We fly supplies and catch between a fishing island and the mainland, and we build and maintain our own field equipment. We want a cargo drone that takes off and lands vertically and cruises on a fixed wing, because the quay has no runway.

1. Carry 30 kg, mostly frozen fish in slabs of 1 to 2 kg. The largest single item is 370 x 180 x 100 mm.
2. One person loads and unloads it from the side, by hand and without tools.
3. Fly 30 km over open water in no more than 25 minutes, then return with the same load and 30 minutes in reserve. The island has no fuel and no mains power.
4. Allow three minutes of hover in all for that round trip, fully loaded.
5. Weigh no more than 70 kg without cargo and fuel.
6. With everything turning, stay within 5.5 m across and 3.2 m along. Stand no higher than 1.25 m.
7. Come apart for a van. No piece may be longer than 2.7 m.
8. Take a flight load of 3.8 g with full cargo.
9. Land on concrete at a sink rate of 2 m/s without damage.
10. Carry our day and infrared camera core, 72 x 56 x 71 mm, 310 g, 28 V. It must look 130 degrees to either side, and from 15 degrees above the horizon to straight down.
11. One action from outside must cut all lifting power, even while anything else on board is running. Whatever else drives the aircraft needs its own stop.
12. Work in rain and salt spray.
13. We need 30 aircraft a year.

**Design reasoning**

**Two ways of flying, two power sources**

I first guess the loaded mass, because everything follows from it. With 30 kg of cargo and 8 kg of fuel I plan for 118 kg, or 1,160 N. That already assumes an airframe heavier than the brief allows, and I return to it in the check.

Tilting rotors would save motors, but each tilt joint would carry full thrust and have to work on every landing. I keep lift and cruise apart: four fixed electric rotors and one pusher.

Batteries alone lose on the round trip. I cruise at 40 m/s. With an assumed lift-to-drag ratio of 8 and a propeller efficiency of 0.7, that takes 145 x 40 / 0.7 = 8.3 kW. Sixty kilometres and the reserve last 55 minutes, so 7.6 kWh, or about 48 kg at the 0.16 kWh/kg of my packs. An 11 kW two-stroke twin with propeller and full tank weighs about 18 kg. It also carries a 1 kW starter-generator that recharges the lift packs.

Each lift rotor bears 290 N in hover. On a 0.86 m disc the ideal power is 4.1 kW. At a figure of merit of 0.75 and 90% electrical efficiency, four take about 24 kW. Three minutes use 1.2 kWh of the 1.95 kWh in two 12-cell, 22 Ah packs in series. The motors are rated at 14 N m, and hover at 4,300 rpm needs 5,500 / 450 = 12 N m. I expect 450 N each at 10 kW, 1.55 times the weight. The ideal power there is already 8.0 kW, so a thrust stand must confirm it.

**Where the rotors go**

Two booms at 740 mm from the centre carry the rotors fore and aft of the wing. The midpoint between the pairs lies 5 mm from the wing joiner's axis, so even hover thrust hardly twists the joint. The discs clear the fuselage by about 250 mm and leave the side free between them, which is where the cargo door goes.

The rotors lean outward by 5 degrees. Diagonal rotors turn the same way, and their side forces add to their reaction torque: 290 x sin 5° x 0.815 m = 21 N m of yaw each, on top of 12 N m.

The tail is an inverted U. A low tailplane would sit in the pusher's wash; this one is at 1,112 mm, above the disc's top at 790 mm, and it ties the booms together.

**A short wing that must come off**

Span is 5.0 m. Each panel tapers from 415 to 167 mm, and with the middle the area is about 1.5 m². At 40 m/s the lift coefficient is 0.8. With an assumed maximum of 1.2 the wing stalls near 32 m/s, so the rotors must help until then. More chord would ease that, at more mass and drag.

The panels plug on. A 40 mm tube in 7075 enters a sleeve by 315 mm and bears on a turned land at each end. A panel's net lift at 3.8 g is 1,100 N, 850 mm out. Even if the moment reaches the tube's waist in full, 1,100 x 0.91 m / 3,290 mm³ gives 304 MPa, against a yield near 480. A 12 mm pin behind takes twist. One M5 screw in a tang locks each panel, so neither tube nor sleeve is drilled. Keyed connectors mate as the wing slides home.

The booms are 40 mm square 6061 tube with a 2.4 mm wall, in three lengths. At the front splice the moment is 450 x 0.585 = 263 N m, which is about 72 MPa in the splice. Where cables enter the top wall, a bonded 7075 strip restores most of the section.

**Skins for thirty a year**

Carbon laminate would be lighter. It also needs hours of laying and curing for every shell. At this volume I form polycarbonate sheet instead, 1.5 mm on the fuselage and 1.2 mm on the wing. Forming asks for draft, open shapes and generous radii, and leaves uneven walls. Stiffness therefore comes from laser-cut plywood frames, aluminium spars and milled foam cores. The engine cowl is PPSU, because polycarbonate softens too early there.

Printed nylon serves for corners, fin roots and screw cleats, which have awkward shapes and small numbers. Control surfaces are lengths of one aluminium extrusion. Petrol and liquid thread locker crack polycarbonate, so the filler sits in a nylon cup and screws have dry locking patches. Fuel vent and drain still pass through bare polycarbonate and need such cups too. Most outer aluminium is painted, and hinge pins are nickel-plated. The rest, from wing spars, joiners and sleeve to horns and leg brackets, is bare in the model and must be anodised.

**Control, camera and legs**

An elevator half has 0.030 m² behind its hinge. Full dynamic pressure at 40 m/s is 980 Pa; at mid-chord that makes 0.8 N m, against 2.8 N m rated from the servo on its axis. Ailerons need 0.85 N m, and their 24 and 34 mm levers turn 2.8 into 4.0 N m. Rudders are shorter and use the same levers.

The camera hangs in a 186 mm drum under the nose. Its core lies 57 mm ahead of the tilt axis and alone asks for 0.17 N m of the motor's 0.5.

Two sprung bows make the legs: 10 mm 7075 in front and 8 mm tempered 42CrMo4 behind, where about three quarters of the weight lies. Steel in front would add mass that I don't have. The front bow is rolled to 12 thicknesses inside, since this alloy cracks in tight bends.

**Wiring and stopping**

Pulling the arming plug opens the contactor between packs and busbars. The charger connects on the packs' side, so a running engine cannot feed the lift motors. A switch beside it cuts ignition and fuel pump. Leads run inside wing and booms, with bushes where they pass metal.

**Building and serving it**

Deck, webs and most frames are bonded first. Electronics, wing sleeve, tank, engine, turret and legs follow in that order, and the skins close round them. On site the wings slide on, the main booms bolt up under them with two M8 each, and front booms and tail plug into the splices. The hood uncovers the packs, the hatch the electronics. The tank drops out through the deck once the cargo pan is off.

**Check against the brief**

1. Payload: missed for fish. The hold takes 29 litres, at most 27 kg of frozen slabs; denser cargo reaches 30 kg. Fish needs a deeper pan of at least 29 x 30 / 27 = 32.2 litres, which costs ground clearance. The aerial under it must then move off the belly, or a landing at 2 m/s drives its tip into the concrete. The largest item passes the 421 mm door, with 123 mm under the latch strikes.
2. Loading: to be tried. The two quarter-turn latches need no tools, but the boom passes outside the door with its underside 0.51 m above the ground, so the loader has to crouch.
3. Range: to be flown. Thirty kilometres take 12.5 minutes at 40 m/s. At full power and an assumed 0.5 kg/kWh, 55 minutes burn 5.0 kg of 7.8 kg.
4. Hover: met on paper, with 0.7 kWh left.
5. Mass: missed. I estimate 81 kg. Motors, engine, propellers, controllers and lift packs alone are 31 kg. Laminate skins and carbon tubes are the way back.
6. Size: met, 5.0 m by 2.9 m, and 1.14 m high with the elevators up.
7. Transport: met; a wing with its joiner is 2.39 m.
8. Flight load: the joiner holds. The pan is to be tested: beside the door two screws carry half of 1,118 N, and with the load in mid-floor the front one takes about 355 N of that. On an M5 screw this is 355 / (5 x 1.5) = 47 MPa of bearing pressure, in a skin of uncertain thickness. A dense load stowed right at the front can put all 559 N on that screw. Washers bonded to the skin spread it over 153 mm² each; with the usual factor of 1.5 their glue then sees 559 x 1.5 / 153 = 5.5 MPa, where a structural one holds about 10. A load nearer the door, or ahead of the screw, adds to that; this worst corner has to be worked out, and larger washers drawn if the glue can't hold it.
9. Landing: not shown yet. In a rear bow 56 mm wide I estimate 1,230 MPa in the middle, and 1,230 x 56 / 47 = 1,470 beside a bolt hole, against about 1,400. So the whole bow is a quarter wider, 70 mm in the middle, which gives 1,230 / √1.25 x 70 / 61 = 1,262 MPa and costs 0.7 kg. The leg frame stands close in front, so the extra width lies behind the bolts, while the feet stay in line with them. There it reaches 17 mm under the radar altimeter's 76 mm, and a test on a hoist must show that this reads the ground and not the steel. The stress is barely a tenth under the limit, without the notch at the hole's edge, and the front bow has no such sum. Both need one before release, and more width or thickness if they fail it. A drop test must show whether the bow takes a set. The belly aerial ends 243 - 150 = 93 mm above the ground; if the bows give more than that, it must move even with today's pan.
10. Camera: missed in part. The drives turn it 150 degrees each way, 20 up and 90 down, but beyond about 110 degrees to either side the fuselage hides the horizon. Would that do, since the aircraft itself can turn? If not, the turret must hang lower and further forward, clear of the front bow, with more drag.
11. Stops: missed in part. Each does its work, but plug and switch are only about 0.4 m from the front starboard rotor's disc, so a hand must come near it. Both must move to a wing tip, over 1.2 m from any disc. The wing is 21 mm deep there and they reach 22 mm behind their panel, so a housing has to be worked out, with leads through the wing and more ways in its root connector. This move, the deeper pan, the lighter skins and tubes, the cups for fuel vent and drain, the anodising and, if you need it, the lower turret are not in the model that follows yet, and its release waits for them.
12. Weather: rain and salt tests to come.
13. Volume: open. The processes suit it, but the hours of printing, bonding and wiring must be added up against 52 / 30 = 1.7 weeks for each aircraft.

Three more trade-offs. Loaded, the aircraft is very stable, and I estimate that trim takes 12 of the elevators' 25 degrees. With packs and hood off it is about 4 degrees from tipping back, in wind or under a hand on the tail, so two straps for the front bow's eyes come with each aircraft, and a label on the hood says to tie it down first. They need rings in the ground or 20 kg on each strap, which holds against 392 x 0.82 / 1.36 = 236 N on the tail. A plain polyethylene tank has no barrier layer and lets petrol vapour through. This one lies under the busbars, so it is fluorinated once its barbs are welded in; that is one more step for each tank, and holds back most of the vapour, not all. The air flow that carries off the rest is still to be worked out, with more vents if it falls short.

design.py (build123d, millimetres) builds the pieces and their assembly, and ends with product, the parts list, where each made piece names the folder of its shop programs. Its other words: bodies: what moves as one, the first standing still; joins: how the copies of a body hold; joints: a tree, each at 0 in the pose drawn; loops: pins that close a linkage; cables: drawn only; order: each copy with the way it comes from, and how far; show: about six seconds of the product at work; carries: the load of its use; yearly: how many are made in a year; spec: the ratings, loads, sizes and flows of such a product; drives: what moves each axis; tools: tool points with their payload; balances: it walks, flies, swims or balances. Part 1 of 5:

FILE: design.py
"""Twin-boom VTOL cargo drone: four electric lift rotors, a petrol pusher, an inverted-U tail and a nose turret.

x runs along the span to the port tip, y from nose to tail, z up from the floor.
"""
import math
from bisect import bisect
from collections import defaultdict
from functools import cache
from itertools import accumulate

from build123d import *


# Skins, plates and bonds
WALL, SKIN = 1.5, 1.2
PLY, THIN = 6, 4
BOND, SEAM, GAP, PLAY = 0.1, 0.18, 0.6, 0.15  # bond line, bonded seam, gap round a cover, play of a tenon
TRIM_R = 11  # inside corners that the trimming cutter leaves

# Fuselage: y, half width, keel, crown, widest line, fullness below it
MID = 605
HULL = [(-648, 5, 600, 610, MID, 2), (-645, 30, 586, 640, MID, 2), (-635, 58, 566, 668, MID, 2), (-615, 85, 534, 690, MID, 2),
        (-580, 108, 472, 703, MID, 2.1), (-530, 124, 380, 711, MID, 2.2), (-460, 141, 308, 716, MID, 2.2), (-380, 159, 272, 719, MID, 2.2),
        (-290, 176, 250, 722, MID, 2.4), (-200, 185, 243, 724, MID, 2.6), (-60, 185, 243, 724, MID, 2.6), (340, 185, 243, 724, MID, 2.6),
        (400, 185, 250, 721, MID, 2.6), (470, 185, 263, 713, MID, 2.6), (550, 180, 284, 700, MID, 2.6), (650, 167, 314, 679, 575, 2.7),
        (740, 146, 334, 651, 540, 2.8), (815, 116, 358, 618, 510, 2.8), (850, 98, 374, 598, 495, 2.8)]
CROWN_FULLNESS = 2.3
SIDE_DRAFT, CROWN_DRAFT = 3, 1.5
HOOD_END, BACK_END, COWL_END = -130, 533, 815
PAN_FRONT, PAN_END, PAN_TOP = -343, 340, 438
HATCH_FRONT, HATCH_END, HATCH_HALF, HATCH_R = -120, BACK_END - 1, 100, 20  # it uncovers both shelves, the fuel pump and the engine's controller
HATCH_LAP, HATCH_LIFT, GASKET = 22, 3, 2  # it laps its opening, and squeezes a foam gasket by a quarter
DOOR_Y, DOOR_SILL, DOOR_HINGE, DOOR_LATCHES = (-140, 281), 296, (380, 16, 1, 5), (-8, 149)  # cargo door, to starboard. Hinge: length, leaf, thickness, knuckle
LATCH_Z, LATCH_GRIP, LATCH_CAM, STRIKE = 405, 12, (24, 12, 3), (36, 20, 28)
RECESS = [(-700, 568), (-585, 568, 110), (-474, 488, 130), (-426, 322), (-388, 322, TRIM_R), (-388, 200), (-700, 200)]
CHEEK_VENT, PAN_VENT, VENT_W = ((-360, 432), (-368, 414)), ((-266, 412), (-286, 368)), 12
HEAD_OPENING, NOSE_HOLES, NOSE_HOLE_D = (568, 745, 62), (-630, -604), 7  # from, to, half height; static vents
SILLS = {"front": (-606, -392, (-590, -480)), "rear": (-372, -138, (-320, -165))}  # from, to, screws
SILL_Z, SILL_HEIGHT, SILL_T, CLEAT, HOOD_SEAL = 620, 48, {"front": 5, "rear": 8}, 13, 8
PAN_SCREWS, PAN_SCREW_Z, PAN_WASHER = (-165, -8, 149, 306), 424, (5.3, 15, 1.2)
HATCH_SCREWS, LAST_HATCH_SCREWS, COVER_EDGE = (-90, 40, 170, 300), (70, 517), 13
COWL_SCREWS = (400, 565, 645)
TONGUE_Y, COWL_TIE, TIE_SCREW, TIE_DEPTH = 780, (28, 14, 4), 8, 2  # a tongue above and a metal tie under the silencers join the cowl's halves

# Frames, by their front faces
NOSE_FRAME, HOOD_FRAME, LEG_FRAME, FIREWALL = -386, -128, 372, 524
DECK, ROOF, SHELF, FLOOR = 439, 572, 584, 278
WEB_X, WEB_LAP, WEB_TOP = 126, 520, 630
WEB_TENONS, END_TENONS, DECK_TENONS, TENON = (-250, 20, 280, 450), (480, 565), (-70, 70), 40
SHELVES = {"power": (-118, 148), "avionics": (234, 318)}

# Wing, in its own frame: x aft of the hinge line, y up, z along the span. Rows: z, leading edge, height above, depth below
HINGE_Y, ROOT, ROOT_GAP, DIHEDRAL = 397, 425, 0.8, 0.4
SURFACE_CHORD, SURFACE_NOSE, SURFACE_WALL = 53, 6.5, 1  # one section for all control surfaces
SKIN_END, SKIN_END_HALF, REAR_SPAR = -4, 7, -12
WING = [(0, -362, 35, 25), (1955, -114, 13, 8)]
FAIRING = [(0, -680, 104, 30, 60), (100, -660, 98, 30, 52), (150, -610, 85, 30, 40), (180, -535, 72, 30, 24), (205, -455, 60, 30, 13),
           (245, -405, 48, 28, 5), (320, -376, 38, 26, 1), (ROOT, *WING[0][1:], 0), (465, -357, 34, 24, 0)]  # last: trailing edge moved aft
WINGLET = [(0, 0, 0, 1, 0), (30, 1, 8, 0.96, 0), (58, 10, 28, 0.84, 4), (88, 30, 40, 0.62, 14), (112, 49, 42, 0.38, 20), (120, 55, 42, 0.2, 16)]  # out, up, lean, scale, aft
JOINER_Y, JOINER_Z, JOINER_D, JOINER_WALL, JOINER = 190, 610, 40, 4, (110, 757.5)
SLEEVE_D, SLEEVE_WALL, JOINER_LAND, JOINER_PLAY, JOINER_WAIST, JOINER_LEAD = 48.3, 4.1, 50, 0.25, 0.8, 3  # the joiner bears on a turned land at each end of its plug
STUB_RIB_T, STUB_WINDOW = 5, 20  # the rib that ends the centre wing, and the width of its window
LOCK_X, LOCK_Y, TANG, TANG_HEAD = 415, 153, (12, 5), (20, 4)  # a screw in the wing's tang stands behind the stub rib
SADDLE_HALF, SADDLE_WINDOWS = 14, 6
PIN_Y, PIN_Z, PIN_D, PIN_TUBE, PIN_SEAT = 345, 606, 12, 16, (12.2, 45)
SPAR_X, SPAR_T, SPAR_COVER, SPAR_STUB = (-172, -62), 10, 3.3, 20
SERVO_RIB, AILERON_END, RIB_T, LIGHT_T = 1015, 1640, 3, 2
SERVO_X, SERVO_HOLES, SERVO_HOLE_D, SERVO_SCREWS_Z = -146, (990, 1032), 50, (955, 1067)  # way in to the aileron's servo
WAY_Y, WAY_D, LIGHT_WAY = 112, 26, ((-195, 4), (-116, 2), (-88, 2))  # cable ways through the wing
LINERS = {"wing": (28, 4), "mount": (22, 18), "motor": (22, 6), "rib": (16, 3), "small": (8, 3), "firewall": (30, 8), "hose": (12, 8)}  # bushes with a 1 mm wall, where cables pass metal: diameter, length
CONNECTORS, PLUG_NOSE = {"root": (56, 28, 6, 20, 16), "pylon": (40, 26, 12, 14, 18), "boom": (28.8, 22, 1.5, 20, 14)}, 7  # long, wide, corner, depth of socket and of plug

# Booms and lift units
BOOM_X, BOOM_Z, BOOM, BOOM_WALL, BOOM_R = 740, 534, 40, 2.4, 4
BOOM_FRONT, BOOM_JOINTS, BOOM_END = -682, (-45, 1400), 1765
SPLICE, SPLICE_WALL, SPLICE_L, SPLICE_SCREWS, NUT_BAR = 35, 3, 160, (25, 60), (12, 6)
SPLICE_MILLED, SPLICE_LEAD, SHIM = 34.85, 1.5, 0.13  # tape is laid on each splice until its own boom slides on without play
POSTS_Y, POST_D, POST_PIN, POST_BORE, NUT_BLOCK, NUT_Z, RIB_PAIR, RIB_PAIR_T = (145, 325), 22, 14, 8.5, 16, 603, 15, 6
PYLON = (88, 373, 34)
BOOM_WAY, BOOM_DOUBLER = 20, (31, 40, 200, 6)  # the cables' way in, and the strip under it: width, from, to, thickness
ROTOR_X, ROTOR_Y, ROTOR_Z, CANT = 800, (-630, 1000), 578, 5
MOTOR_D, MOTOR_H, MOTOR_PCD, HUB_PCD, HUB_H = 104, 55, 50, 31, 12
MOUNT_D, MOUNT_H, MOUNT_TOP, MOUNT_BACK, MOUNT_WALL, MOUNT_CORNER, MOUNT_REACH, MOUNT_BORE = 100, 80, 6, 25, 3, 11, 42, 16
MOUNT_BOLTS, MOUNT_VENT, MOUNT_VENT_Z, MOUNT_VENT_TURN, MOUNT_WAY, ACCESS_D = 30, 28, -50, 38, LINERS["mount"][0], 20
LID_SCREW, ESC, ESC_X, ESC_SCREW, PHASE_X = (-29, 30), (52, 62, 30), 6, 22, 33
DOUBLER = (96, 30, 4)
LIFT_BLADE = [(10, 30, 10, 0), (26, 31, 10, 4), (48, 38, 10, 15), (80, 62, 9, 27), (125, 76, 7, 26), (200, 66, 5.5, 18), (290, 50, 4, 12.5), (380, 32, 3, 9.5), (432, 12, 1.6, 8.5)]  # radius, chord, thickness, pitch
LIFT_CAMBER = 0.045  # of the chord
ROTOR_TURN = (35, -30, 18, -36)

# Tail, each part in a frame like the wing's
FIN_Y, FIN_SWEEP, FIN, ELBOW_LEG = 1700, 5.5, [(8, -166, 14, 14), (460, -102, 12.5, 12.5)], 35
TAIL_Y, TAIL_Z, TAIL_HALF = 1762, 1112, 620
TAIL_CENTRE, CAP_FRONT, CAP_SCREWS, CAP_SLIT = 44, -58, ((-50, 18), 28), 0.4  # housing of the elevators' servos
TAIL = [(-TAIL_HALF, *FIN[1][1:]), (TAIL_HALF, *FIN[1][1:])]
FIN_SPAR, TAIL_SPAR, ELBOW_PIN = (-55, 16, -44, 50), (-70, 16, 40), (4, 20, 12)  # x, diameter, lower end and depth in the elbow; pin, its length and distance from the tube's end
JOURNAL, JOURNAL_BUSH = (10, 6), (12, 14)  # an elevator's inner bearing: diameter, length; bush, flange
ROOT_SEAT, ROOT_BORE, ROOT_LEAD = 7.2, (7.5, 4.5), 0.3  # in an elevator's root: the washer's seat; bore for the root pin's collar and its depth; lead-in
ROCK_LAND, ROCK_PLAY, COLLAR_END, COLLAR_LEAD = 1, 0.03, 3.4, 0.6  # root pin and dowel bear on short lands, so that an elevator may rock on its root as the tailplane bends
TAIL_WAY, TRAY_Z = -36, -60

# Servos: distance ahead of the hinge and drop below it. Ailerons and rudders have pushrods; an elevator sits on its servo's shaft
LINKS = {"aileron": (137, 7), "elevator": (0, 0), "rudder": (137, 0)}
ARM, HORN, LEVER_T, LEVER_Z, HINGE_D, HORN_PIN = 24, 34, 3, 1.2, 6, 17
SERVO, SERVO_SCREWS, ROD_END, SPLINE, END_FLOAT = (8, 28, 15, 33), (13, 24), 21, 6, 0.5
PIN_SCREW, PIN_SLIDE, PIN_IN, PIN_OUT, SURFACE_BORE = 15.5, 5, 25, {"Hinge pin": 4.5, "Horn pin": 7}, 33  # a hinge pin slides back into its surface once its screw is lifted from its seat

# Legs: y, top, slope, thickness; width at the middle and at the foot. Both bows are tapered springs, for landings at 2 m/s; the rear one bears three quarters of the weight
BOWS, BOW_W = {"front": (-415, 314, 47, 10), "rear": (407, 258, 44, 8)}, {"front": (48, 28), "rear": (70, 30)}
BOW_R = {"front": 125, "rear": 85}  # on the centre line; the front bow's hard plate is rolled no tighter than 12 thicknesses inside
TRACK, TOE, EYE_Z = 385, {"front": 445, "rear": 440}, 70
BRACKET, BRACKET_T, BRACKET_L, BOW_BOLT, FRAME_BOLT = 45, 8, 100, (38, 29), (36, 30)
LEG_PLATE_T, LEG_WINDOW, LEG_PAD = 6, (48, 335, 400), 3

# Turret, about its tilt axis
TURRET_Y, TURRET_Z, DRUM_D, DRUM_WALL, DRUM_LOW, DRUM_TOP, NECK_D, NECK_TOP = -506, 417, 186, 3, -50, 130, 130, 148
HEAD_W, HEAD_R, HEAD_FRONT, HEAD_BROW, HEAD_SLOT = 100, 48, -91, 30, 68
PAN_MOTOR, TILT_MOTOR, TILT_X = (70, 26, 50, 50), (46, 22, 28, 20), 53  # diameter, height, stator and rotor bolt circles
DAMPERS, DAMPER, RECESS_R, LINER_LOW = 42, 15, 117.5, 362
LENSES, BEZEL_SCREWS = ((-15, 36), (23, 24)), (43, (-41, 23))

# Engine, about its crank's axis
CRANK_Z, SHIELD_T, BUFFER, BUFFERS, PLATE_T, FEET = 485, 0.4, (30, 20), (100, 60), 6, 52
ENGINE_Y, FIREWALL_WAY = FIREWALL + PLY + SHIELD_T + BUFFER[1] + PLATE_T, CRANK_Z + 115
CYLINDER_Y, FLANGE_Y, PUSHER_PCD, PUSHER_HUB, PUSHER_TURN = 685, 834, 44, 24, 37
INTAKE_Y, INTAKE_Z, INTAKE_LEAN, INTAKE_HOLE = 693, 678, 22, 50
DUCT_T, DUCT_HALF, DUCT_MOUTH, DUCT_THROAT, DUCT_END = 1.2, 50, (577, 170, 206), (641, 74, 156), (735, 142)  # cooling duct: y and x of its inner and outer wall at the mouth and at the fins, and its rear corner
DUCT_SCREWS, HOSE_WAY = (94.5, 130.5), 70
PUSHER_BLADE = [(14, 42, 20, 4), (35, 43, 19, 12), (65, 49, 16, 38), (110, 58, 11, 38), (180, 54, 8, 26), (250, 41, 5, 19.5), (292, 29, 3.5, 17), (305, 12, 2, 16)]

# Tank, batteries and boxes
TANK, TANK_Y, TANK_R, TANK_WALL, TANK_STRAPS = (226, 380, 137), 147, 22, 3, (40, 240)
TANK_PORTS, TANK_PLAY, CHOCK = ((0, -34), (-55, 34), (55, 34)), 4, (60, 16)  # feed, filler, vent; room for shrinkage and swell
TANK_OPENING, TANK_EARS = (118, -54, 366), (139, (-44, 110, 270))  # the tank drops out through the deck with its tray
PACK, PACK_Y, PACK_STRAPS, STRAP = (116, 236, 172), -257, (-304, -210), (25, 1.5)
SMALL_PACK, SMALL_PACK_Y, FOOT = (160, 52, 48), -88, 3
BOXES = {"Contactor": ((70, 56, 58), (-70, -78), "power"), "Main fuse": ((90, 44, 32), (32, -90), "power"), "Power unit": ((90, 110, 40), (-70, 85), "power"),
         "Servo hub": ((42, 96, 26), (102, -26), "power"), "Autopilot": ((95, 46, 32), (55, 276), "avionics"), "Radio": ((90, 60, 22), (-60, 276), "avionics"),
         "Engine controller": ((70, 96, 26), (45, 445), "deck"), "Fuel pump": ((44, 76, 40), (-60, 455), "deck"),
         "Radar altimeter": ((76, 76, 20), (0, 470), "belly")}  # size, place, carrier
BOARD, BOARD_AT, BOARD_HOLES, STANDOFF = (110, 116, 1.6), (55, 84), (50, 53), 8
SOCKETS = {"generator": (-37, -47), "hub A": (-9, -47), "hub B": (9, -47), "battery": (37, -47), "radio": (-45, 0), "engine": (-27, 0), "arming": (45, 0), "contactor": (45, 24),
           "autopilot A": (-9, 47), "autopilot B": (9, 47), "starboard light": (24, 47), "port light": (36, 47)}  # on the board
SOCKET_PEGS = (6.2, -2.3)  # of the first four, Molex Mega-Fit
BUS_Y, BUSBAR, BUS_BASE, BUS_TERMINALS, BUS_SCREW = (-30, 0), (150, 20, 6), 14, (-44, 0, 44), 69
BUS_COVER, BUS_BOSS = 2, 52
LUGS, LUG_REACH, LUG_T, LUG_H = {"Motor": (8, 10), "Main": (12, 35), "Charger": (6, 4)}, 14, 2, 18  # barrel, mm2

# Fittings on the skin
PUCK_Y, DOMES_Y, MAST_Y, WHIP_Y, PITOT_Z, PITOT_L, BEACON = -533, (-315, 498), -6, 45, 632, 200, (70, 715)
PANEL_Y, PANEL_Z = (-95, -55, -15, 450), 520  # arming plug, ignition switch, master switch and filler, to starboard
CUP_D, CUP_DEPTH, CUP_FLOOR = 42, 10, 2.5  # a nylon cup keeps petrol from the skin's edge
BELLY_Y, BELLY_X, AERIAL_STUB = 356, {"Fuel vent": 62, "Fuel drain": 28}, 12

# ISO 4762 and ISO 7380 heads: diameter, height, key. ISO 7040 and ISO 4035 nuts: across flats, height. ISO 273 clearance holes
CAP = {3: (5.5, 3, 2.5), 4: (7, 4, 3), 5: (8.5, 5, 4), 6: (10, 6, 5), 8: (13, 8, 6)}
BUTTON = {3: (5.7, 1.65, 2), 4: (7.6, 2.2, 2.5), 5: (9.5, 2.75, 3), 6: (10.5, 3.3, 4), 8: (14, 4.4, 5)}
WASHER = {3: (3.2, 7, 0.5), 4: (4.3, 9, 0.8), 6: (6.4, 12, 1.6), 8: (8.4, 16, 1.6)}  # ISO 7089: bore, outside, thickness
LOCK_NUT, THIN_NUT = {8: (13, 9.2)}, {3: (5.5, 1.5), 12: (18, 6)}
TEE_NUT, RIVET_NUT = (5.5, 15, 1.1), 6  # M4: hole, flange and its thickness; hole
CLEAR, PITCH = {3: 3.4, 4: 4.5, 5: 5.5, 6: 6.6, 8: 9, 12: 12.5}, {3: 0.5, 4: 0.7, 5: 0.8, 6: 1, 8: 1.25, 12: 1.75}

UP, DOWN, AFT, FORE, PORT, STARBOARD = (0, 0, 1), (0, 0, -1), (0, 1, 0), (0, -1, 0), (1, 0, 0), (-1, 0, 0)
LOW = (Align.CENTER, Align.CENTER, Align.MIN)
CUT, KEEP = Mode.SUBTRACT, Mode.INTERSECT
SIDES = (1, -1)


# ---------------------------------------------------------------- drawing aids

def sin(a):
    return math.sin(math.radians(a))


def cos(a):
    return math.cos(math.radians(a))


def tan(a):
    return math.tan(math.radians(a))


def at(origin, z=UP, x=None):
    return Plane(origin, x_dir=x, z_dir=z).location


def point(place, x=0, y=0, z=0):
    return (place * Pos(x, y, z)).position


def way(place, x=0, y=0, z=1):
    return point(place, x, y, z) - place.position


def flipped(v):
    return Vector(-Vector(v).X, Vector(v).Y, Vector(v).Z)


def twin(place, flip="x"):
    """The starboard place of a piece that is symmetric, or mirrored, along its own axis flip."""
    p = Plane(place)
    return at(flipped(p.origin), flipped(p.z_dir) * (-1 if flip == "z" else 1), flipped(p.x_dir) * (-1 if flip == "x" else 1))


def both(*places, flip="x"):
    """Each place to port, then to starboard."""
    return [p for place in places for p in (place, twin(place, flip))]


def circle_of(d, count, first=0):
    return [(d / 2 * cos(first + 360 * k / count), d / 2 * sin(first + 360 * k / count)) for k in range(count)]


def hexagon(across, start, end):
    return prism(outline(circle_of(across / cos(30), 6)), Plane.XY, start, end)


def outline(corners):
    """A flat face through corners (u, v) or (u, v, radius)."""
    face = Face(Wire.make_polygon([(c[0], c[1], 0) for c in corners]))
    for c in corners:
        if len(c) > 2 and c[2]:
            face = face.fillet_2d(c[2], [min(face.vertices(), key=lambda v: math.dist((v.X, v.Y), c[:2]))])
    return face


def patch(u0, u1, v0, v1, r=0):
    return outline([(u0, v0, r), (u1, v0, r), (u1, v1, r), (u0, v1, r)])


def pad(u, v, w, h, r=0):
    return patch(u - w / 2, u + w / 2, v - h / 2, v + h / 2, r)


def disc(u, v, d):
    return Face(Wire.make_circle(d / 2, Plane((u, v, 0))))


def slot(a, b, w):
    with BuildSketch() as sketch:
        SlotCenterPoint((Vector(a) + Vector(b)) / 2, b, w)
    return sketch.face()


def block(x0, x1, y0, y1, z0, z1):
    return Solid.make_box(x1 - x0, y1 - y0, z1 - z0, Plane((x0, y0, z0)))


def rod(start, along, d, length):
    return Solid.make_cylinder(d / 2, length, Plane(start, z_dir=along))


def prism(face, plane, start, end):
    return Solid.extrude(plane.offset(start) * face, plane.z_dir * (end - start))


def drilled(holes):
    """Holes (start, direction, diameter, depth) as solids to cut away."""
    return [rod(*hole[:4]) for hole in holes]


def section_of(body, plane):
    return plane.to_local_coords(ShapeList(body.intersect(Face.make_rect(4000, 4000, plane))).faces()[0])


def mirrored(part, about=Plane.YZ):
    with BuildPart() as other:
        mirror(part, about)
    return other.part


# ---------------------------------------------------------------- lofted bodies

def faired(rows, count):
    """Rows at even steps, on curves that pass through the given ones and never overshoot them."""
    steps = [math.hypot(b[0] - a[0], max(abs(v - u) for u, v in zip(a[1:], b[1:]))) for a, b in zip(rows, rows[1:])]
    rates = [[(v - u) / h for u, v in zip(a, b)] for a, b, h in zip(rows, rows[1:], steps)]
    slopes = [rates[0], *([2 * p * q / (p + q) if p * q > 0 else 0 for p, q in zip(a, b)] for a, b in zip(rates, rates[1:])), rates[-1]]
    out = []
    for i in range(count):
        s, k = i * sum(steps) / (count - 1), 0
        while k < len(steps) - 1 and s > steps[k]:
            s, k = s - steps[k], k + 1
        t, h = s / steps[k], steps[k]
        out.append([(1 + 2 * t) * (1 - t) ** 2 * a + t * (1 - t) ** 2 * h * p + t * t * (3 - 2 * t) * b + t * t * (t - 1) * h * q
                    for a, b, p, q in zip(rows[k], rows[k + 1], slopes[k], slopes[k + 1])])
    return out


def quarter(half, high, fullness, draft, count=12):
    """Even points on a quarter of a fuselage section, from its widest line to the centre line."""
    fine = [(half, 0)]
    for k in range(1, 400):
        c, s = cos(k * 90 / 400) ** (2 / fullness), sin(k * 90 / 400) ** (2 / fullness)
        fine.append(((half - tan(draft) * high * s) * c, (high - tan(CROWN_DRAFT) * half * c) * s))
    fine.append((0, high))
    run = [0, *accumulate(math.dist(a, b) for a, b in zip(fine, fine[1:]))]
    spots = [(bisect(run, s := run[-1] * k / count) - 1, s) for k in range(1, count)]
    return [fine[0], *(tuple(a + (b - a) * (s - run[i]) / (run[i + 1] - run[i]) for a, b in zip(fine[i], fine[i + 1])) for i, s in spots), fine[-1]]


def inset(grid, depth, gains=None):
    """Rings of points, moved inward square to the surface that they span; a curve's control points move further than the curve, by their gains."""
    out = []
    for i, ring in enumerate(grid):
        before, after, moved = grid[max(i - 1, 0)], grid[min(i + 1, len(grid) - 1)], []
        for j, p in enumerate(ring):
            across = (ring[(j + 1) % len(ring)] - p).normalized() + (p - ring[j - 1]).normalized()
            moved.append(p + (after[j] - before[j]).cross(across).normalized() * (depth * (gains[j] if gains else 1)))
        out.append(moved)
    return out


@cache
def hull(depth=0):
    """The fuselage's body, depth inside its outer face."""
    grid = []
    for y, half, keel, crown, mid, fullness in faired(HULL, 56):
        side = [(x, mid + z) for x, z in quarter(half, crown - mid, CROWN_FULLNESS, SIDE_DRAFT)][::-1] + [(x, mid - z) for x, z in quarter(half, mid - keel, fullness, 0)][1:]
        grid.append([Vector(x, y, z) for x, z in side] + [Vector(-x, y, z) for x, z in side[-2:0:-1]])
    grid = inset(grid, depth)
    for k in (0, -1):
        grid[k] = [Vector(p.X, HULL[k][0] + depth, p.Z) for p in grid[k]]
    n = len(grid[0]) // 4
    return Solid.make_loft([Wire([Edge.make_spline((ring + ring[:1])[k * n:(k + 1) * n + 1], parameters=list(range(n + 1))) for k in range(4)]) for ring in grid])


@cache
def shell():
    return hull().cut(hull(WALL))


@cache
def on_skin(start, along):
    """The place where a line from inside meets the fuselage's outer face, with z pointing out of it."""
    hits = [hit for hit in hull().find_intersection_points(Axis(start, along)) if (hit[0] - Vector(start)).dot(Vector(along)) > 0]
    spot, normal = hits[0]
    if not start[0] and not along[0]:
        normal = Vector(0, normal.Y, normal.Z)
    return at(spot, normal * math.copysign(1, normal.dot(Vector(along))))


def skin_holes(places, d):
    return [(point(p, z=2), way(p, z=-1), d, 7) for p in places]


def foil(z, nose, above, below, aft=0, blunt=3.5):
    """Control points of a wing section: over the top from the leading to the trailing edge, and back underneath."""
    chord, halves = SURFACE_CHORD - nose, []
    for side, high in ((1, above), (-1, below)):
        end = max(SKIN_END_HALF, high / 5)
        halves.append([Vector(x, side * y, z) for x, y in (
            (nose + 0.045 * high, 0.75 * high), (nose + 0.2 * chord, 1.4 * high), (SKIN_END - chord / 3, end + 0.9 * (high - end)),
            (SKIN_END, end), (SKIN_END + 25 + aft / 2, 0.6 * end), (SURFACE_CHORD + aft - 0.2, blunt))])
    return [Vector(nose, 0, z), *halves[0], Vector(SURFACE_CHORD + aft, 0, z), *halves[1][::-1]]


FOIL_GAINS = (1, 1.8, 1, 1, 1, 0.8, 2.2, 1.1, 2.2, 0.8, 1, 1, 1, 1.8)


def foil_wire(ring):
    return Wire([Edge.make_bezier(*(ring + ring[:1])[a:b + 1]) for a, b in ((0, 4), (4, 7), (7, 10), (10, 14))])


def ring_of(panel, z, depth=0):
    """The section of a straight-tapered panel at z, depth inside its outer face."""
    a, b = panel
    rings = [foil(*(u + (v - u) * (s - a[0]) / (b[0] - a[0]) for u, v in zip(a, b))) for s in (z - 1, z, z + 1)]
    return [Vector(SKIN_END if k in (4, 10) else p.X, 0 if k in (0, 7) else p.Y, z) for k, p in enumerate(inset(rings, -depth, FOIL_GAINS)[1])]


def half_of(ring, side):
    """Control points of the upper (1) or lower (-1) skin, from the leading edge aft."""
    return ring[:5] if side > 0 else ring[:1] + ring[:9:-1]


def height_of(panel, z, x, side, depth):
    curve, low, high = Edge.make_bezier(*half_of(ring_of(panel, z, depth), side)), 0, 1
    for _ in range(24):
        low, high = ((low + high) / 2, high) if (curve @ ((low + high) / 2)).X < x else (low, (low + high) / 2)
    return (curve @ low).Y


def box_section(panel, z, depth=SKIN + BOND):
    """The room between a panel's skins at z, as a flat face."""
    ring = [Vector(p.X, p.Y) for p in ring_of(panel, z, depth)]
    return Face(Wire([Edge.make_bezier(*half_of(ring, 1)), Edge.make_line(ring[4], ring[10]), Edge.make_bezier(*half_of(ring, -1))]))


def panel_skin(panel, side, start, end):
    """One skin of a panel, from the seam on the leading edge to the rear spar's back, so that a bent panel still clears its control surface."""
    sections = []
    for z in (start, end):
        outer, inner = ([p + Vector(0, side * SEAM / 2 * (k == 0)) for k, p in enumerate(half_of(ring_of(panel, z, depth), side))] for depth in (0, SKIN))
        sections.append(Wire([Edge.make_bezier(*outer), Edge.make_line(outer[-1], inner[-1]), Edge.make_bezier(*inner[::-1]), Edge.make_line(inner[0], outer[0])]))
    return Solid.make_loft(sections, ruled=True).split(Plane.YZ.offset(REAR_SPAR + THIN), Keep.BOTTOM)


def panel_core(panel, beyond=30):
    """The body inside a panel's skins, carried on past its ends."""
    return Solid.make_loft([foil_wire(ring_of(panel, z, SKIN)) for z in (panel[0][0] - beyond, panel[1][0] + beyond)], ruled=True)


CENTRE_WING = Plane((0, HINGE_Y, MID), x_dir=AFT, z_dir=PORT)


@cache
def fairing(depth=0):
    """The centre wing, which blends into the fuselage."""
    rows = faired([(-r[0], *r[1:]) for r in FAIRING[:0:-1]] + FAIRING, 45)
    grid = inset([foil(*row, blunt=5) for row in rows], -depth, FOIL_GAINS)
    for k, out in ((0, -1), (-1, 1)):
        grid[k] = [Vector(p.X, p.Y, out * (FAIRING[-1][0] + depth)) for p in grid[k]]
    return Solid.make_loft([foil_wire([CENTRE_WING.from_local_coords(p) for p in ring]) for ring in grid])


def blade(stations, hand, thrust, camber=0):
    """A propeller blade along x. It turns about z, anticlockwise if hand is 1, and pulls toward thrust times z."""
    sections = []
    for r, chord, thick, pitch in faired(stations, 24):
        plane, arch = Plane((r, 0, 0), x_dir=(0, hand * cos(pitch), thrust * sin(pitch)), z_dir=PORT), hand * thrust * camber * chord * min(1, r / stations[3][0])
        faces = [[plane.from_local_coords((u * chord, s * v * thick + w * arch)) for u, v, w in ((0.5, 0, 0), (0.5, 0.75, 0.9), (-0.25, 0.58, 1.7), (-0.5, 0.06, 0))] for s in SIDES]
        sections.append(Wire([*(Edge.make_bezier(*face) for face in faces), Edge.make_line(faces[0][-1], faces[1][-1])]))
    return Solid.make_loft(sections)


# ---------------------------------------------------------------- frames of the main groups, to port or on the centre line; lift mounts on both sides

WING_AT = at((ROOT + ROOT_GAP, HINGE_Y, MID), (cos(DIHEDRAL), 0, sin(DIHEDRAL)), AFT)
FIN_AT = at((BOOM_X, FIN_Y, BOOM_Z + BOOM / 2), (0, sin(FIN_SWEEP), cos(FIN_SWEEP)), (0, cos(FIN_SWEEP), -sin(FIN_SWEEP)))
TAIL_AT = at((0, TAIL_Y, TAIL_Z), PORT, AFT)
BOOM_AT = Pos(BOOM_X, 0, BOOM_Z)
MOUNTS_AT = [p for y in ROTOR_Y for p in both(Pos(ROTOR_X, y, ROTOR_Z) * Rot(0, CANT, 0), flip="y")]
TURRET_AT = Pos(0, TURRET_Y, TURRET_Z)
ENGINE_AT = Pos(0, 0, CRANK_Z)
PUSHER_AT = at((0, FLANGE_Y, CRANK_Z), AFT, (cos(PUSHER_TURN), 0, -sin(PUSHER_TURN)))
INTAKE_AT = at((0, INTAKE_Y, INTAKE_Z), (0, sin(INTAKE_LEAN), cos(INTAKE_LEAN)), PORT)
LINKS_AT = {"aileron": WING_AT * Pos(0, 0, SERVO_RIB), "elevator": TAIL_AT * Pos(0, 0, TAIL_CENTRE), "rudder": FIN_AT * Pos(0, 0, TRAY_Z) * Rot(180, 0, 0)}


# ---------------------------------------------------------------- fuselage skins

def hood_screws(which):
    return [on_skin((0, y, SILL_Z), PORT) for y in SILLS[which][2]]


def pan_stations(side):
    """To starboard the door takes the place of the middle screws."""
    return [y for y in PAN_SCREWS if side > 0 or not DOOR_Y[0] < y < DOOR_Y[1]]


def pan_screw(y):
    return on_skin((0, y, PAN_SCREW_Z), PORT)


def pan_screws():
    return [both(pan_screw(y))[side < 0] for side in SIDES for y in pan_stations(side)]


HATCH_AT = Pos(0, 0, HATCH_LIFT)


def hatch_screws():
    return [HATCH_AT * on_skin((HATCH_HALF - HATCH_LAP / 2, y, MID), UP) for y in HATCH_SCREWS]


def last_hatch_screws():
    return both(HATCH_AT * on_crown(*LAST_HATCH_SCREWS[::-1]))


def all_hatch_screws():
    return [*both(*hatch_screws()), *last_hatch_screws()]


def cowl_screws():
    return [on_skin((0, BACK_END + COVER_EDGE, z), PORT) for z in COWL_SCREWS]


def panel_places():
    return [on_skin((0, y, PANEL_Z), STARBOARD) for y in PANEL_Y]


def on_crown(y, x=0):
    return on_skin((x, y, MID - 50), UP)


def whip_place():
    return on_skin((0, WHIP_Y, MID), DOWN)


def belly_place(name):
    return on_skin((BELLY_X[name], BELLY_Y, MID), DOWN)


def pitot_place():
    return at(on_skin((0, NOSE_FRAME, PITOT_Z), FORE).position, FORE)


def side_cuts():
    """Trimmed from each fuselage side, in y and z: turret recess, cargo opening, seat of the rear legs, ways for spars and cables, vent."""
    seat, top = LEG_FRAME + PLY, MID + 40
    return [outline(RECESS), patch(PAN_FRONT - GAP, PAN_END + GAP, 180, PAN_TOP + GAP, TRIM_R), patch(seat, seat + BOW_W["rear"][0] + 4, 180, BOWS["rear"][1] + 12, TRIM_R),
            patch(JOINER_Y - 28, JOINER_Y + 28, JOINER_Z - 27, top, TRIM_R), patch(WAY_Y - 22, WAY_Y + 22, MID - 14, top, TRIM_R),
            patch(PIN_Y - 14, PIN_Y + 14, PIN_Z - 10, top, TRIM_R), slot(*CHEEK_VENT, VENT_W)]


def side_holes(side):
    if side > 0:
        return skin_holes([belly_place(name) for name in BELLY_X], CLEAR[12])
    return [*skin_holes(panel_places()[:3], CLEAR[12]), *skin_holes(panel_places()[3:], CUP_D)]


@cache
def side_blank():
    with BuildPart() as side:
        add(block(SEAM / 2, 300, -700, BACK_END, 200, MID - SEAM / 2))
        add([prism(cut, Plane.YZ, -10, 300) for cut in side_cuts()], mode=CUT)
        add(shell(), mode=KEEP)
    return side.part


def make_side(side):
    with BuildPart() as skin:
        add(side_blank() if side > 0 else mirrored(side_blank()))
        add(drilled(side_holes(side)), mode=CUT)
    return skin.part


def hood_holes():
    vents = both(*(on_skin((0, y, PITOT_Z), PORT) for y in NOSE_HOLES))
    return [*skin_holes(both(*hood_screws("front"), *hood_screws("rear")), CLEAR[4]), *skin_holes([on_crown(PUCK_Y), on_crown(DOMES_Y[0])], 6), *skin_holes(vents, NOSE_HOLE_D),
            (point(pitot_place(), z=4), AFT, 8.1, 10)]


def make_hood():
    with BuildPart() as hood:
        add(shell())
        add(block(-300, 300, -700, HOOD_END - GAP, MID + GAP, 800), mode=KEEP)
        add(drilled(hood_holes()), mode=CUT)
    return hood.part


def hatch_outline(depth=0, r=HATCH_R):
    return patch(depth - HATCH_HALF, HATCH_HALF - depth, HATCH_FRONT + depth, HATCH_END - depth, r)


def hatch_cut():
    return patch(HATCH_LAP - HATCH_HALF, HATCH_HALF - HATCH_LAP, HATCH_FRONT + HATCH_LAP, DOMES_Y[1] + 8, TRIM_R)


def back_holes():
    return [*((p.position, way(p, z=-1), CLEAR[5], 8) for p in all_hatch_screws()), *(((s * LOCK_X, LOCK_Y, JOINER_Z + 36), DOWN, 10, 12) for s in SIDES)]


def blended(depth, room):
    with BuildPart() as body:
        add([hull(depth) & room, fairing(depth) & room])
    return body.part


def make_back():
    """The fuselage's back with the top of the centre wing."""
    with BuildPart() as back:
        add(blended(0, block(-ROOT, ROOT, HOOD_END, BACK_END, MID + SEAM / 2, 800)))
        add(blended(WALL, block(-ROOT - 5, ROOT + 5, HOOD_END - 5, BACK_END + 5, MID + SEAM / 4, 800)), mode=CUT)
        add([prism(hatch_cut(), Plane.XY, MID, 800), *drilled(back_holes())], mode=CUT)
    return back.part


@cache
def make_stub_port():
    """The underside of the centre wing."""
    with BuildPart() as stub:
        add(fairing())
        add(block(max(row[1] for row in HULL) + BOND, ROOT, -300, 600, 500, MID - SEAM / 2), mode=KEEP)
        add(fairing(WALL), mode=CUT)
    return stub.part


def make_stub_starboard():
    return mirrored(make_stub_port())


def hatch_holes():
    return [*skin_holes([HATCH_AT.inverse() * p for p in all_hatch_screws()], CLEAR[4]), *skin_holes([on_crown(MAST_Y)], CLEAR[12]), *skin_holes([on_crown(DOMES_Y[1])], 6)]


def hatch_corners():
    """Trimmed from the hatch, in x and y."""
    return [outline([(s * (HATCH_HALF + u), y + t * v, r) for u, v, r in ((-25, 15, 0), (-25, 0, 0), (0, 0, HATCH_R), (0, -25, 0), (15, -25, 0), (15, 15, 0))])
            for y, t in ((HATCH_FRONT, -1), (HATCH_END, 1)) for s in SIDES]


def make_hatch():
    with BuildPart() as hatch:
        add(shell())
        add(prism(hatch_outline(), Plane.XY, MID + 50, 800), mode=KEEP)
        add(drilled(hatch_holes()), mode=CUT)
    return hatch.part


def make_hatch_gasket():
    with BuildPart() as gasket:
        add(prism(hatch_outline(2, HATCH_R - 2) - hatch_outline(HATCH_LAP - 2, 4), Plane.XY, MID + 50, 800))
        add(hull().moved(Pos(0, 0, GASKET)), mode=KEEP)
        add([hull(), *drilled(skin_holes(all_hatch_screws(), CLEAR[5]))], mode=CUT)
    return gasket.part


def pan_cuts():
    """Trimmed from each side of the cargo pan, in y and z: its two corners and a vent."""
    corners = [outline([(y + s * 30, PAN_TOP + 15), (y + s * 30, PAN_TOP + 1), (y - s, PAN_TOP + 1, 14), (y - s, PAN_TOP - 30), (y - s * 15, PAN_TOP - 30), (y - s * 15, PAN_TOP + 15)])
               for y, s in ((PAN_FRONT, 1), (PAN_END, -1))]
    return [*corners, slot(*PAN_VENT, VENT_W)]


def door_cut():
    return patch(DOOR_Y[0] - GAP, DOOR_Y[1] + GAP, DOOR_SILL - GAP, PAN_TOP + 30, TRIM_R)


def pan_holes():
    return [*skin_holes(pan_screws(), CLEAR[5]), *skin_holes([whip_place()], CLEAR[12])]


def make_pan():
    with BuildPart() as pan:
        add(shell())
        add(block(-300, 300, PAN_FRONT, PAN_END, 200, PAN_TOP), mode=KEEP)
        add([*(prism(cut, Plane.YZ, -300, 300) for cut in pan_cuts()), prism(door_cut(), Plane.YZ, -300, 0), *drilled(pan_holes())], mode=CUT)
    return pan.part


def latch_places():
    """x points up the door, toward the strike."""
    return [at(p.position, way(p), way(p).cross(Vector(FORE))) for y in DOOR_LATCHES for p in [on_skin((0, y, LATCH_Z), STARBOARD)]]


def door_hinge_place():
    """On the hinge's axis: z lies along it, x points up the door and y out of it."""
    sill = on_skin((0, sum(DOOR_Y) / 2, DOOR_SILL), STARBOARD)
    return at(point(sill, z=DOOR_HINGE[3] / 2 + BOND), FORE, way(sill).cross(Vector(FORE)))


def door_corners():
    """Trimmed from the door, in y and z."""
    return [outline([(y + s * u, DOOR_SILL + v, r) for u, v, r in ((25, -15, 0), (25, 0, 0), (0, 0, TRIM_R), (0, 25, 0), (-15, 25, 0), (-15, -15, 0))]) for y, s in zip(DOOR_Y, SIDES)]


def door_holes():
    return skin_holes(latch_places(), CLEAR[12])


def make_door():
    with BuildPart() as door:
        add(shell())
        add(block(-300, 0, *DOOR_Y, DOOR_SILL, PAN_TOP), mode=KEEP)
        add([*(prism(cut, Plane.YZ, -300, 0) for cut in door_corners()), *drilled(door_holes())], mode=CUT)
    return door.part


def head_cut():
    front, end, half = HEAD_OPENING
    return patch(front, end, CRANK_Z - half, CRANK_Z + half, 14)


def tie_place(x, depth=BOND):
    return at(point(keel := on_skin((0, TONGUE_Y, CRANK_Z), DOWN), z=-depth) + Vector(x, 0, 0), way(keel), PORT)


def cowl_holes():
    return [*skin_holes([*cowl_screws(), tie_place(TIE_SCREW)], CLEAR[4]), (INTAKE_AT.position, way(INTAKE_AT, z=-1), INTAKE_HOLE, 30)]


def beacon_place():
    return on_crown(BEACON[1], BEACON[0])


def tongue_screw():
    return on_crown(TONGUE_Y, COVER_EDGE)


def port_cowl_holes():
    return [*skin_holes([beacon_place()], 6), *skin_holes([tongue_screw()], CLEAR[4])]


@cache
def cowl_half():
    with BuildPart() as cowl:
        add(shell())
        add(block(GAP / 2, 300, BACK_END + GAP, COWL_END, 200, 800), mode=KEEP)
        add([prism(head_cut(), Plane.YZ, 0, 300), *drilled(cowl_holes())], mode=CUT)
    return cowl.part


def make_cowl_port():
    with BuildPart() as cowl:
        add(cowl_half())
        add(drilled(port_cowl_holes()), mode=CUT)
    return cowl.part


def make_cowl_starboard():
    return mirrored(cowl_half())


def cleat(room, inward, screws, d, thin=0):
    """A strip that lies against the inside of the skin and holds heat-set inserts for a cover's screws; a thin one has a boss for each."""
    with BuildPart() as strip:
        add(hull(WALL + BOND))
        add(room, mode=KEEP)
        add(hull(WALL + BOND).moved(Pos(Vector(inward) * CLEAT)), mode=CUT)
        if thin:
            add(hull(WALL + BOND).moved(Pos(Vector(inward) * thin)).cut(*(rod(p.position, way(p, z=-1), 4 * d, 30) for p in screws)), mode=CUT)
        add([rod(p.position, way(p, z=-1), d + 1, 22) for p in screws], mode=CUT)
    return strip.part


@cache
def make_sill(which):
    front, end, _ = SILLS[which]
    return cleat(block(40, 300, front, end, MID - SILL_HEIGHT / 2 + 4, MID + SILL_HEIGHT / 2 + 4), STARBOARD, hood_screws(which), 4, SILL_T[which])


def make_starboard_sill(which):
    return mirrored(make_sill(which))


@cache
def make_cowl_cleat():
    return cleat(block(40, 300, FIREWALL + PLY, BACK_END + 2 * COVER_EDGE, COWL_SCREWS[0] - 15, COWL_SCREWS[-1] + 13), STARBOARD, cowl_screws(), 4)


def make_starboard_cowl_cleat():
    return mirrored(make_cowl_cleat())


def make_cowl_tongue():
    return cleat(block(-30, 2 * COVER_EDGE, TONGUE_Y - 15, TONGUE_Y + 15, CRANK_Z, 800), DOWN, [tongue_screw()], 4)


def cowl_tie_holes():
    return [((s * TIE_SCREW, 0, COWL_TIE[2] / 2), DOWN, 4, COWL_TIE[2] + 1, "tap") for s in SIDES]


def make_cowl_tie():
    with BuildPart() as tie:
        with BuildSketch():
            SlotOverall(*COWL_TIE[:2])
        extrude(amount=COWL_TIE[2] / 2, both=True)
        add(drilled(cowl_tie_holes()), mode=CUT)
    return tie.part


@cache
def make_hatch_cleat():
    return cleat(block(HATCH_HALF - HATCH_LAP, HATCH_HALF + 8, HATCH_SCREWS[1] - 15, HATCH_SCREWS[1] + 15, MID + 50, 800), DOWN, hatch_screws()[1:2], 4)


def make_rear_hatch_cleat():
    x, y = LAST_HATCH_SCREWS
    return cleat(block(-x - 10, x + 10, y - 10, FIREWALL - 0.5, MID + 50, 800), DOWN, last_hatch_screws(), 4)


@cache
def make_pan_cleat():
    screw = pan_screw(PAN_SCREWS[1])
    with BuildPart() as part:
        add(hull(WALL + BOND))
        add(block(screw.position.X - 30, 300, PAN_SCREWS[1] - 18, PAN_SCREWS[1] + 18, PAN_SCREW_Z - 11, DECK), mode=KEEP)
        add(rod(screw.position, way(screw, z=-1), 6, 16), mode=CUT)
    return part.part


def make_door_strike():
    """It hangs from the deck: the door shuts against its front, and a latch's cam climbs its back."""
    latch, (long, high, foot) = latch_places()[0], STRIKE
    back = point(latch, LATCH_CAM[0], 0, -LATCH_GRIP).X - 0.05
    with BuildPart() as strike:
        with BuildSketch(Plane.XZ.offset(-latch.position.Y)):
            add(outline([(-200, DECK - high), (back, DECK - high, 1), (back, DECK - THIN, 1), (back + foot, DECK - THIN), (back + foot, DECK), (-200, DECK)]))
        extrude(amount=long / 2, both=True)
        add(hull(WALL + BOND), mode=KEEP)
    return strike.part


def make_recess_liner():
    with BuildPart() as liner:
        with BuildSketch(Plane.XY.offset(LINER_LOW)):
            add([disc(0, TURRET_Y, 2 * RECESS_R + 4), patch(-30, 30, TURRET_Y, NOSE_FRAME)])
            add([disc(0, TURRET_Y, 2 * RECESS_R), patch(-200, 200, -700, TURRET_Y + 20)], mode=CUT)
        extrude(amount=ROOF - LINER_LOW)
        add(hull(WALL + 1), mode=KEEP)
        add(prism(outline(RECESS), Plane.YZ, -300, 300), mode=CUT)
    return liner.part


# ---------------------------------------------------------------- fuselage frame: flat plates, tenoned and bonded

def frame_section(y):
    return section_of(hull(WALL + BOND), Plane.XZ.offset(-y))


def level_section(z):
    return section_of(hull(WALL + BOND), Plane.XY.offset(z))


def frame_at(y, thick=PLY):
    return Plane.XZ.offset(-y - thick / 2).location

def end_mortises():
    return [*(pad(s * WEB_X, z, PLY + PLAY, TENON + PLAY) for s in SIDES for z in END_TENONS), *(pad(x, DECK + THIN / 2, TENON + PLAY, THIN + 2 * PLAY) for x in DECK_TENONS)]


def bracket_holes(which):
    return [disc(s * FRAME_BOLT[0], BOWS[which][1] + FRAME_BOLT[1], CLEAR[8]) for s in SIDES]


TURRET_WAY = (WEB_X - 2, MID + 2, 16)  # the nose's leads pass beside the batteries


def make_nose_frame():
    with BuildPart() as frame:
        with BuildSketch():
            add(frame_section(NOSE_FRAME))
            add([*end_mortises(), *bracket_holes("front"), pad(0, ROOF + THIN / 2, 2 * TENON + PLAY, THIN + 2 * PLAY), pad(0, 642, 160, 76, 25), pad(0, 508, 170, 80, 20), disc(*TURRET_WAY)], mode=CUT)
        extrude(amount=PLY / 2, both=True)
    return frame.part


def make_hood_frame():
    with BuildPart() as frame:
        with BuildSketch():
            add(frame_section(HOOD_FRAME))
            add(patch(-300, 300, 200, DECK + THIN), mode=CUT)
            add([*(patch(s * WEB_X - (PLY + PLAY) / 2, s * WEB_X + (PLY + PLAY) / 2, DECK, WEB_LAP) for s in SIDES), patch(-105, 105, 598, 678, 30), patch(-95, 95, 470, 562, 20), disc(*TURRET_WAY)], mode=CUT)
        extrude(amount=PLY / 2, both=True)
    return frame.part


def grown(section, by):
    """The upper half of a fuselage section, that much wider and higher."""
    upper = section & patch(-300, 300, MID, 800)
    size = upper.bounding_box().size
    return upper.transform_geometry(Matrix([[1 + 2 * by / size.X, 0, 0, 0], [0, 1 + by / size.Y, 0, -MID * by / size.Y], [0, 0, 1, 0]]))


def make_hood_seal():
    """A foam strip under the joint of hood and back."""
    with BuildPart() as seal:
        with BuildSketch():
            add(grown(frame_section(HOOD_FRAME), 1.2))
            add([grown(frame_section(HOOD_FRAME), -3), patch(-300, 300, MID - 1, MID + 2)], mode=CUT)
        extrude(amount=HOOD_SEAL / 2, both=True)
    return seal.part


def leg_window():
    return patch(-LEG_WINDOW[0], *LEG_WINDOW, 15)


def make_leg_plate(which):
    """It backs the leg's bolts, and spreads their load over the frame up to the deck."""
    low, high = BOWS[which][1] + FRAME_BOLT[1] - 15, DECK - 0.5
    with BuildPart() as plate:
        with BuildSketch():
            add(outline([(-52, low, 8), (52, low, 8), (78, low + 55, 20), (72, high, 8), (-72, high, 8), (-78, low + 55, 20)]))
            add([*bracket_holes(which), leg_window() if which == "rear" else patch(-45, 45, low + 45, high - 14, 15)], mode=CUT)
        extrude(amount=LEG_PLATE_T / 2, both=True)
    return plate.part


def make_leg_frame():
    half = WEB_X + (PLY + PLAY) / 2
    with BuildPart() as frame:
        with BuildSketch():
            add(frame_section(LEG_FRAME + PLY))
            add([patch(-half, half, DECK - PLAY / 2, WEB_TOP + PLAY / 2), patch(-95, 95, 600, 682, 25), leg_window(), *bracket_holes("rear")], mode=CUT)
        extrude(amount=PLY / 2, both=True)
    return frame.part


def buffer_spots():
    return [(s * BUFFERS[0], CRANK_Z + t * BUFFERS[1]) for t in SIDES for s in SIDES]


def firewall_holes():
    return [*(disc(x, z, CLEAR[8]) for x, z in buffer_spots()), disc(0, FIREWALL_WAY, LINERS["firewall"][0]), disc(HOSE_WAY, FIREWALL_WAY, LINERS["hose"][0])]


def make_firewall():
    with BuildPart() as frame:
        with BuildSketch():
            add(frame_section(FIREWALL + PLY))
            add([*end_mortises(), *firewall_holes(), pad(0, 505, 130, 100, 20), pad(0, 355, 130, 70, 20)], mode=CUT)
        extrude(amount=PLY / 2, both=True)
    return frame.part


def make_heat_shield():
    """It covers the firewall from cleat to cleat."""
    section = frame_section(FIREWALL + PLY + 4)
    with BuildPart() as shield:
        with BuildSketch():
            add(section.moved(Pos(CLEAT + 0.5, 0)))
            add(section.moved(Pos(-CLEAT - 0.5, 0)), mode=KEEP)
            add(firewall_holes(), mode=CUT)
        extrude(amount=SHIELD_T / 2, both=True)
    return shield.part


def box_screws(carrier):
    """Two screws for each box on that carrier, on its diagonal."""
    return [(x + s * (size[0] / 2 - 8), y + s * (size[1] / 2 - 8)) for size, (x, y), on in BOXES.values() if on == carrier for s in SIDES]


def tank_screws():
    return [(s * TANK_EARS[0], y) for s in SIDES for y in TANK_EARS[1]]


def strap_slot(x, y):
    """For a strap that comes down the side of a load at x."""
    return pad(x + math.copysign(STRAP[1], x), y, 2 * STRAP[1] + 0.6, STRAP[0] + 0.6)


def make_deck():
    edge, slots = WEB_X + PLY / 2, [*((PACK[0] + 0.5, y) for y in PACK_STRAPS), (SMALL_PACK[0] / 2, SMALL_PACK_Y)]
    with BuildPart() as deck:
        with BuildSketch():
            add(level_section(DECK))
            add(patch(-300, 300, NOSE_FRAME + PLY, LEG_FRAME), mode=KEEP)
            add([patch(-edge, edge, LEG_FRAME - 1, FIREWALL), *(patch(x - TENON / 2, x + TENON / 2, NOSE_FRAME, FIREWALL + PLY) for x in DECK_TENONS)])
            add([pad(s * WEB_X, y, PLY + PLAY, TENON + PLAY) for s in SIDES for y in WEB_TENONS], mode=CUT)
            add([strap_slot(s * x, y) for s in SIDES for x, y in slots], mode=CUT)
            add([*(pad(s * 55, PACK_Y, 74, 70, 15) for s in SIDES), disc(-60, 405, 20), patch(-TANK_OPENING[0], *TANK_OPENING, 10), *(disc(x, y, TEE_NUT[0]) for x, y in tank_screws())], mode=CUT)
            add([disc(x, y, d) for carrier, d in (("deck", TEE_NUT[0]), ("belly", CLEAR[4])) for x, y in box_screws(carrier)], mode=CUT)
        extrude(amount=THIN / 2, both=True)
    return deck.part


def make_web():
    """The keel web, in y and z: it carries the wing's sleeve and ties the frames together."""
    front, low, hump = NOSE_FRAME + PLY, DECK + THIN, (SHELVES["power"][1] + 1, SHELVES["avionics"][0] - 1)
    with BuildPart() as web:
        with BuildSketch():
            add(outline([(front, low), (FIREWALL, low), (FIREWALL, WEB_TOP), (SHELVES["avionics"][1] + 1, WEB_TOP, 8), (SHELVES["avionics"][1] + 1, SHELF), (hump[1], SHELF),
                         (hump[1], JOINER_Z + 52, 35), (hump[0], JOINER_Z + 52, 35), (hump[0], SHELF), (HOOD_FRAME, SHELF), (HOOD_FRAME, MID - 8), (front, MID - 8)]))
            add([pad(y, low, TENON, 2 * THIN) for y in WEB_TENONS])
            add([pad(y, z, 2 * PLY, TENON) for y in (front, FIREWALL) for z in END_TENONS])
            add(patch(HOOD_FRAME - PLAY / 2, HOOD_FRAME + PLY + PLAY / 2, WEB_LAP, WEB_TOP), mode=CUT)
            add([disc(JOINER_Y, JOINER_Z, SLEEVE_D + BOND), disc(PIN_Y, PIN_Z, PIN_TUBE + BOND)], mode=CUT)
            add([pad(y, 514, long, 84, 25) for y, long in ((-255, 180), (-45, 110), (85, 90), (295, 90), (445, 90))], mode=CUT)
        extrude(amount=PLY / 2, both=True)
    return web.part


def board_spots():
    return [(BOARD_AT[0] + s * BOARD_HOLES[0], BOARD_AT[1] + t * BOARD_HOLES[1]) for t in SIDES for s in SIDES]


def make_shelf(which):
    with BuildPart() as shelf:
        with BuildSketch():
            add(patch(-WEB_X - PLY / 2, WEB_X + PLY / 2, *SHELVES[which], 3))
            add([disc(x, y, TEE_NUT[0]) for x, y in box_screws(which)], mode=CUT)
            if which == "power":
                add([disc(x, y, CLEAR[3]) for x, y in board_spots()], mode=CUT)
        extrude(amount=THIN / 2, both=True)
    return shelf.part


def damper_spots():
    return [(s * DAMPERS, TURRET_Y + t * DAMPERS) for t in SIDES for s in SIDES]


def make_roof():
    """The roof of the turret's recess."""
    with BuildPart() as roof:
        with BuildSketch():
            add(level_section(ROOF))
            add(patch(-300, 300, -700, NOSE_FRAME), mode=KEEP)
            add(pad(0, NOSE_FRAME, 2 * TENON, 2 * PLY))
            add([disc(0, TURRET_Y, PAN_MOTOR[0] + 8), disc(0, -612, 6), *(disc(x, y, CLEAR[4]) for x, y in damper_spots())], mode=CUT)
        extrude(amount=THIN / 2, both=True)
    return roof.part


PAN_WALLS = (PAN_FRONT + 18, PAN_END - 4 - THIN)


def make_pan_wall(which):
    with BuildPart() as wall:
        with BuildSketch():
            add(frame_section(PAN_WALLS[which]))
            add(patch(-300, 300, 200, PAN_TOP - 2 - THIN * which), mode=KEEP)  # the rear one passes under the tank's tray
            add([pad(0, FLOOR + THIN / 2, 2 * TENON + PLAY, THIN + PLAY), pad(0, PAN_TOP - 40, 100, 30, 14)], mode=CUT)
        extrude(amount=THIN / 2, both=True)
    return wall.part


def make_cargo_floor():
    with BuildPart() as floor:
        with BuildSketch():
            add(level_section(FLOOR))
            add(patch(-300, 300, PAN_WALLS[0] + THIN, PAN_WALLS[1]), mode=KEEP)
            add(patch(-TENON, TENON, PAN_WALLS[0], PAN_WALLS[1] + THIN))
            add([slot((s * 70, y - 10), (s * 70, y + 10), 8) for s in SIDES for y in (-150, 20, 190)] + [disc(-60, 310, 12)], mode=CUT)  # for lashing straps; cable way
        extrude(amount=THIN / 2, both=True)
    return floor.part


def tube(d, wall, start, end):
    with BuildPart() as part:
        with BuildSketch(Plane.XY.offset(start)):
            Circle(d / 2)
            Circle(d / 2 - wall, mode=CUT)
        extrude(amount=end - start)
    return part.part


PIN_TUBE_WALL, STUB_END = (PIN_TUBE - PIN_D) / 2, ROOT - 0.5
WAY_Z = MID + 4


def make_wing_sleeve():
    return tube(SLEEVE_D, SLEEVE_WALL, -STUB_END, STUB_END)


def pin_tube_holes():
    return [((0, 0, s * STUB_END), (0, 0, -s), *PIN_SEAT) for s in SIDES]


def make_pin_tube():
    with BuildPart() as part:
        add(tube(PIN_TUBE, PIN_TUBE_WALL, -STUB_END, STUB_END))
        add(drilled(pin_tube_holes()), mode=CUT)
    return part.part


def connector_face(which, grow=0, u=0, v=0):
    long, wide, corner = CONNECTORS[which][:3]
    return pad(u, v, long + 2 * grow, wide + 2 * grow, max(corner + grow, 1))


def make_stub_rib():
    """It passes the wing's twist from the locating pin to the sleeve and the skins."""
    with BuildPart() as rib:
        with BuildSketch():
            add(section_of(fairing(WALL + BOND), Plane.YZ.offset(STUB_END)))
            add(patch(0, HINGE_Y + 15, 500, 700), mode=KEEP)
            add([disc(JOINER_Y, JOINER_Z, SLEEVE_D + BOND), disc(PIN_Y, PIN_Z, PIN_TUBE + BOND), connector_face("root", BOND, WAY_Y, WAY_Z), slot((250, MID + 3), (300, MID + 3), STUB_WINDOW),
                 pad(LOCK_Y, JOINER_Z, TANG[0] + GAP, TANG[1] + GAP, 0.5)], mode=CUT)
        extrude(amount=STUB_RIB_T / 2, both=True)
    return rib.part


# ---------------------------------------------------------------- legs

def bow_corners(which):
    """The bow's centre line from toe to toe, in x and z, with each corner's radius."""
    _, top, slope, thick = BOWS[which]
    half = [(TOE[which], thick / 2, 0), (TRACK, thick / 2, BOW_R[which]), (TRACK - (top - thick) / tan(slope), top - thick / 2, BOW_R[which])]
    return half + [(-x, z, r) for x, z, r in half[::-1]]


def eye_place(which):
    _, _, slope, thick = BOWS[which]
    under = Vector(-sin(slope), 0, -cos(slope))
    return at(Vector(TRACK - (EYE_Z - thick / 2) / tan(slope), 0, EYE_Z) + under * (thick / 2), under, AFT)


def bow_holes(which):
    _, top, _, thick = BOWS[which]
    return [*(((s * BOW_BOLT[0], 0, top), DOWN, CLEAR[8], thick + 1) for s in SIDES), *((p.position, way(p, z=-1), 5, thick + 1, "tap") for p in both(eye_place(which)))]


def bow_runs(which):
    """Lengths of the straight toe, leg and middle between the bends."""
    corners, slope = bow_corners(which), BOWS[which][2]
    return [math.dist(a[:2], b[:2]) - (a[2] + b[2]) * tan(slope / 2) for a, b in zip(corners[:3], corners[1:])]
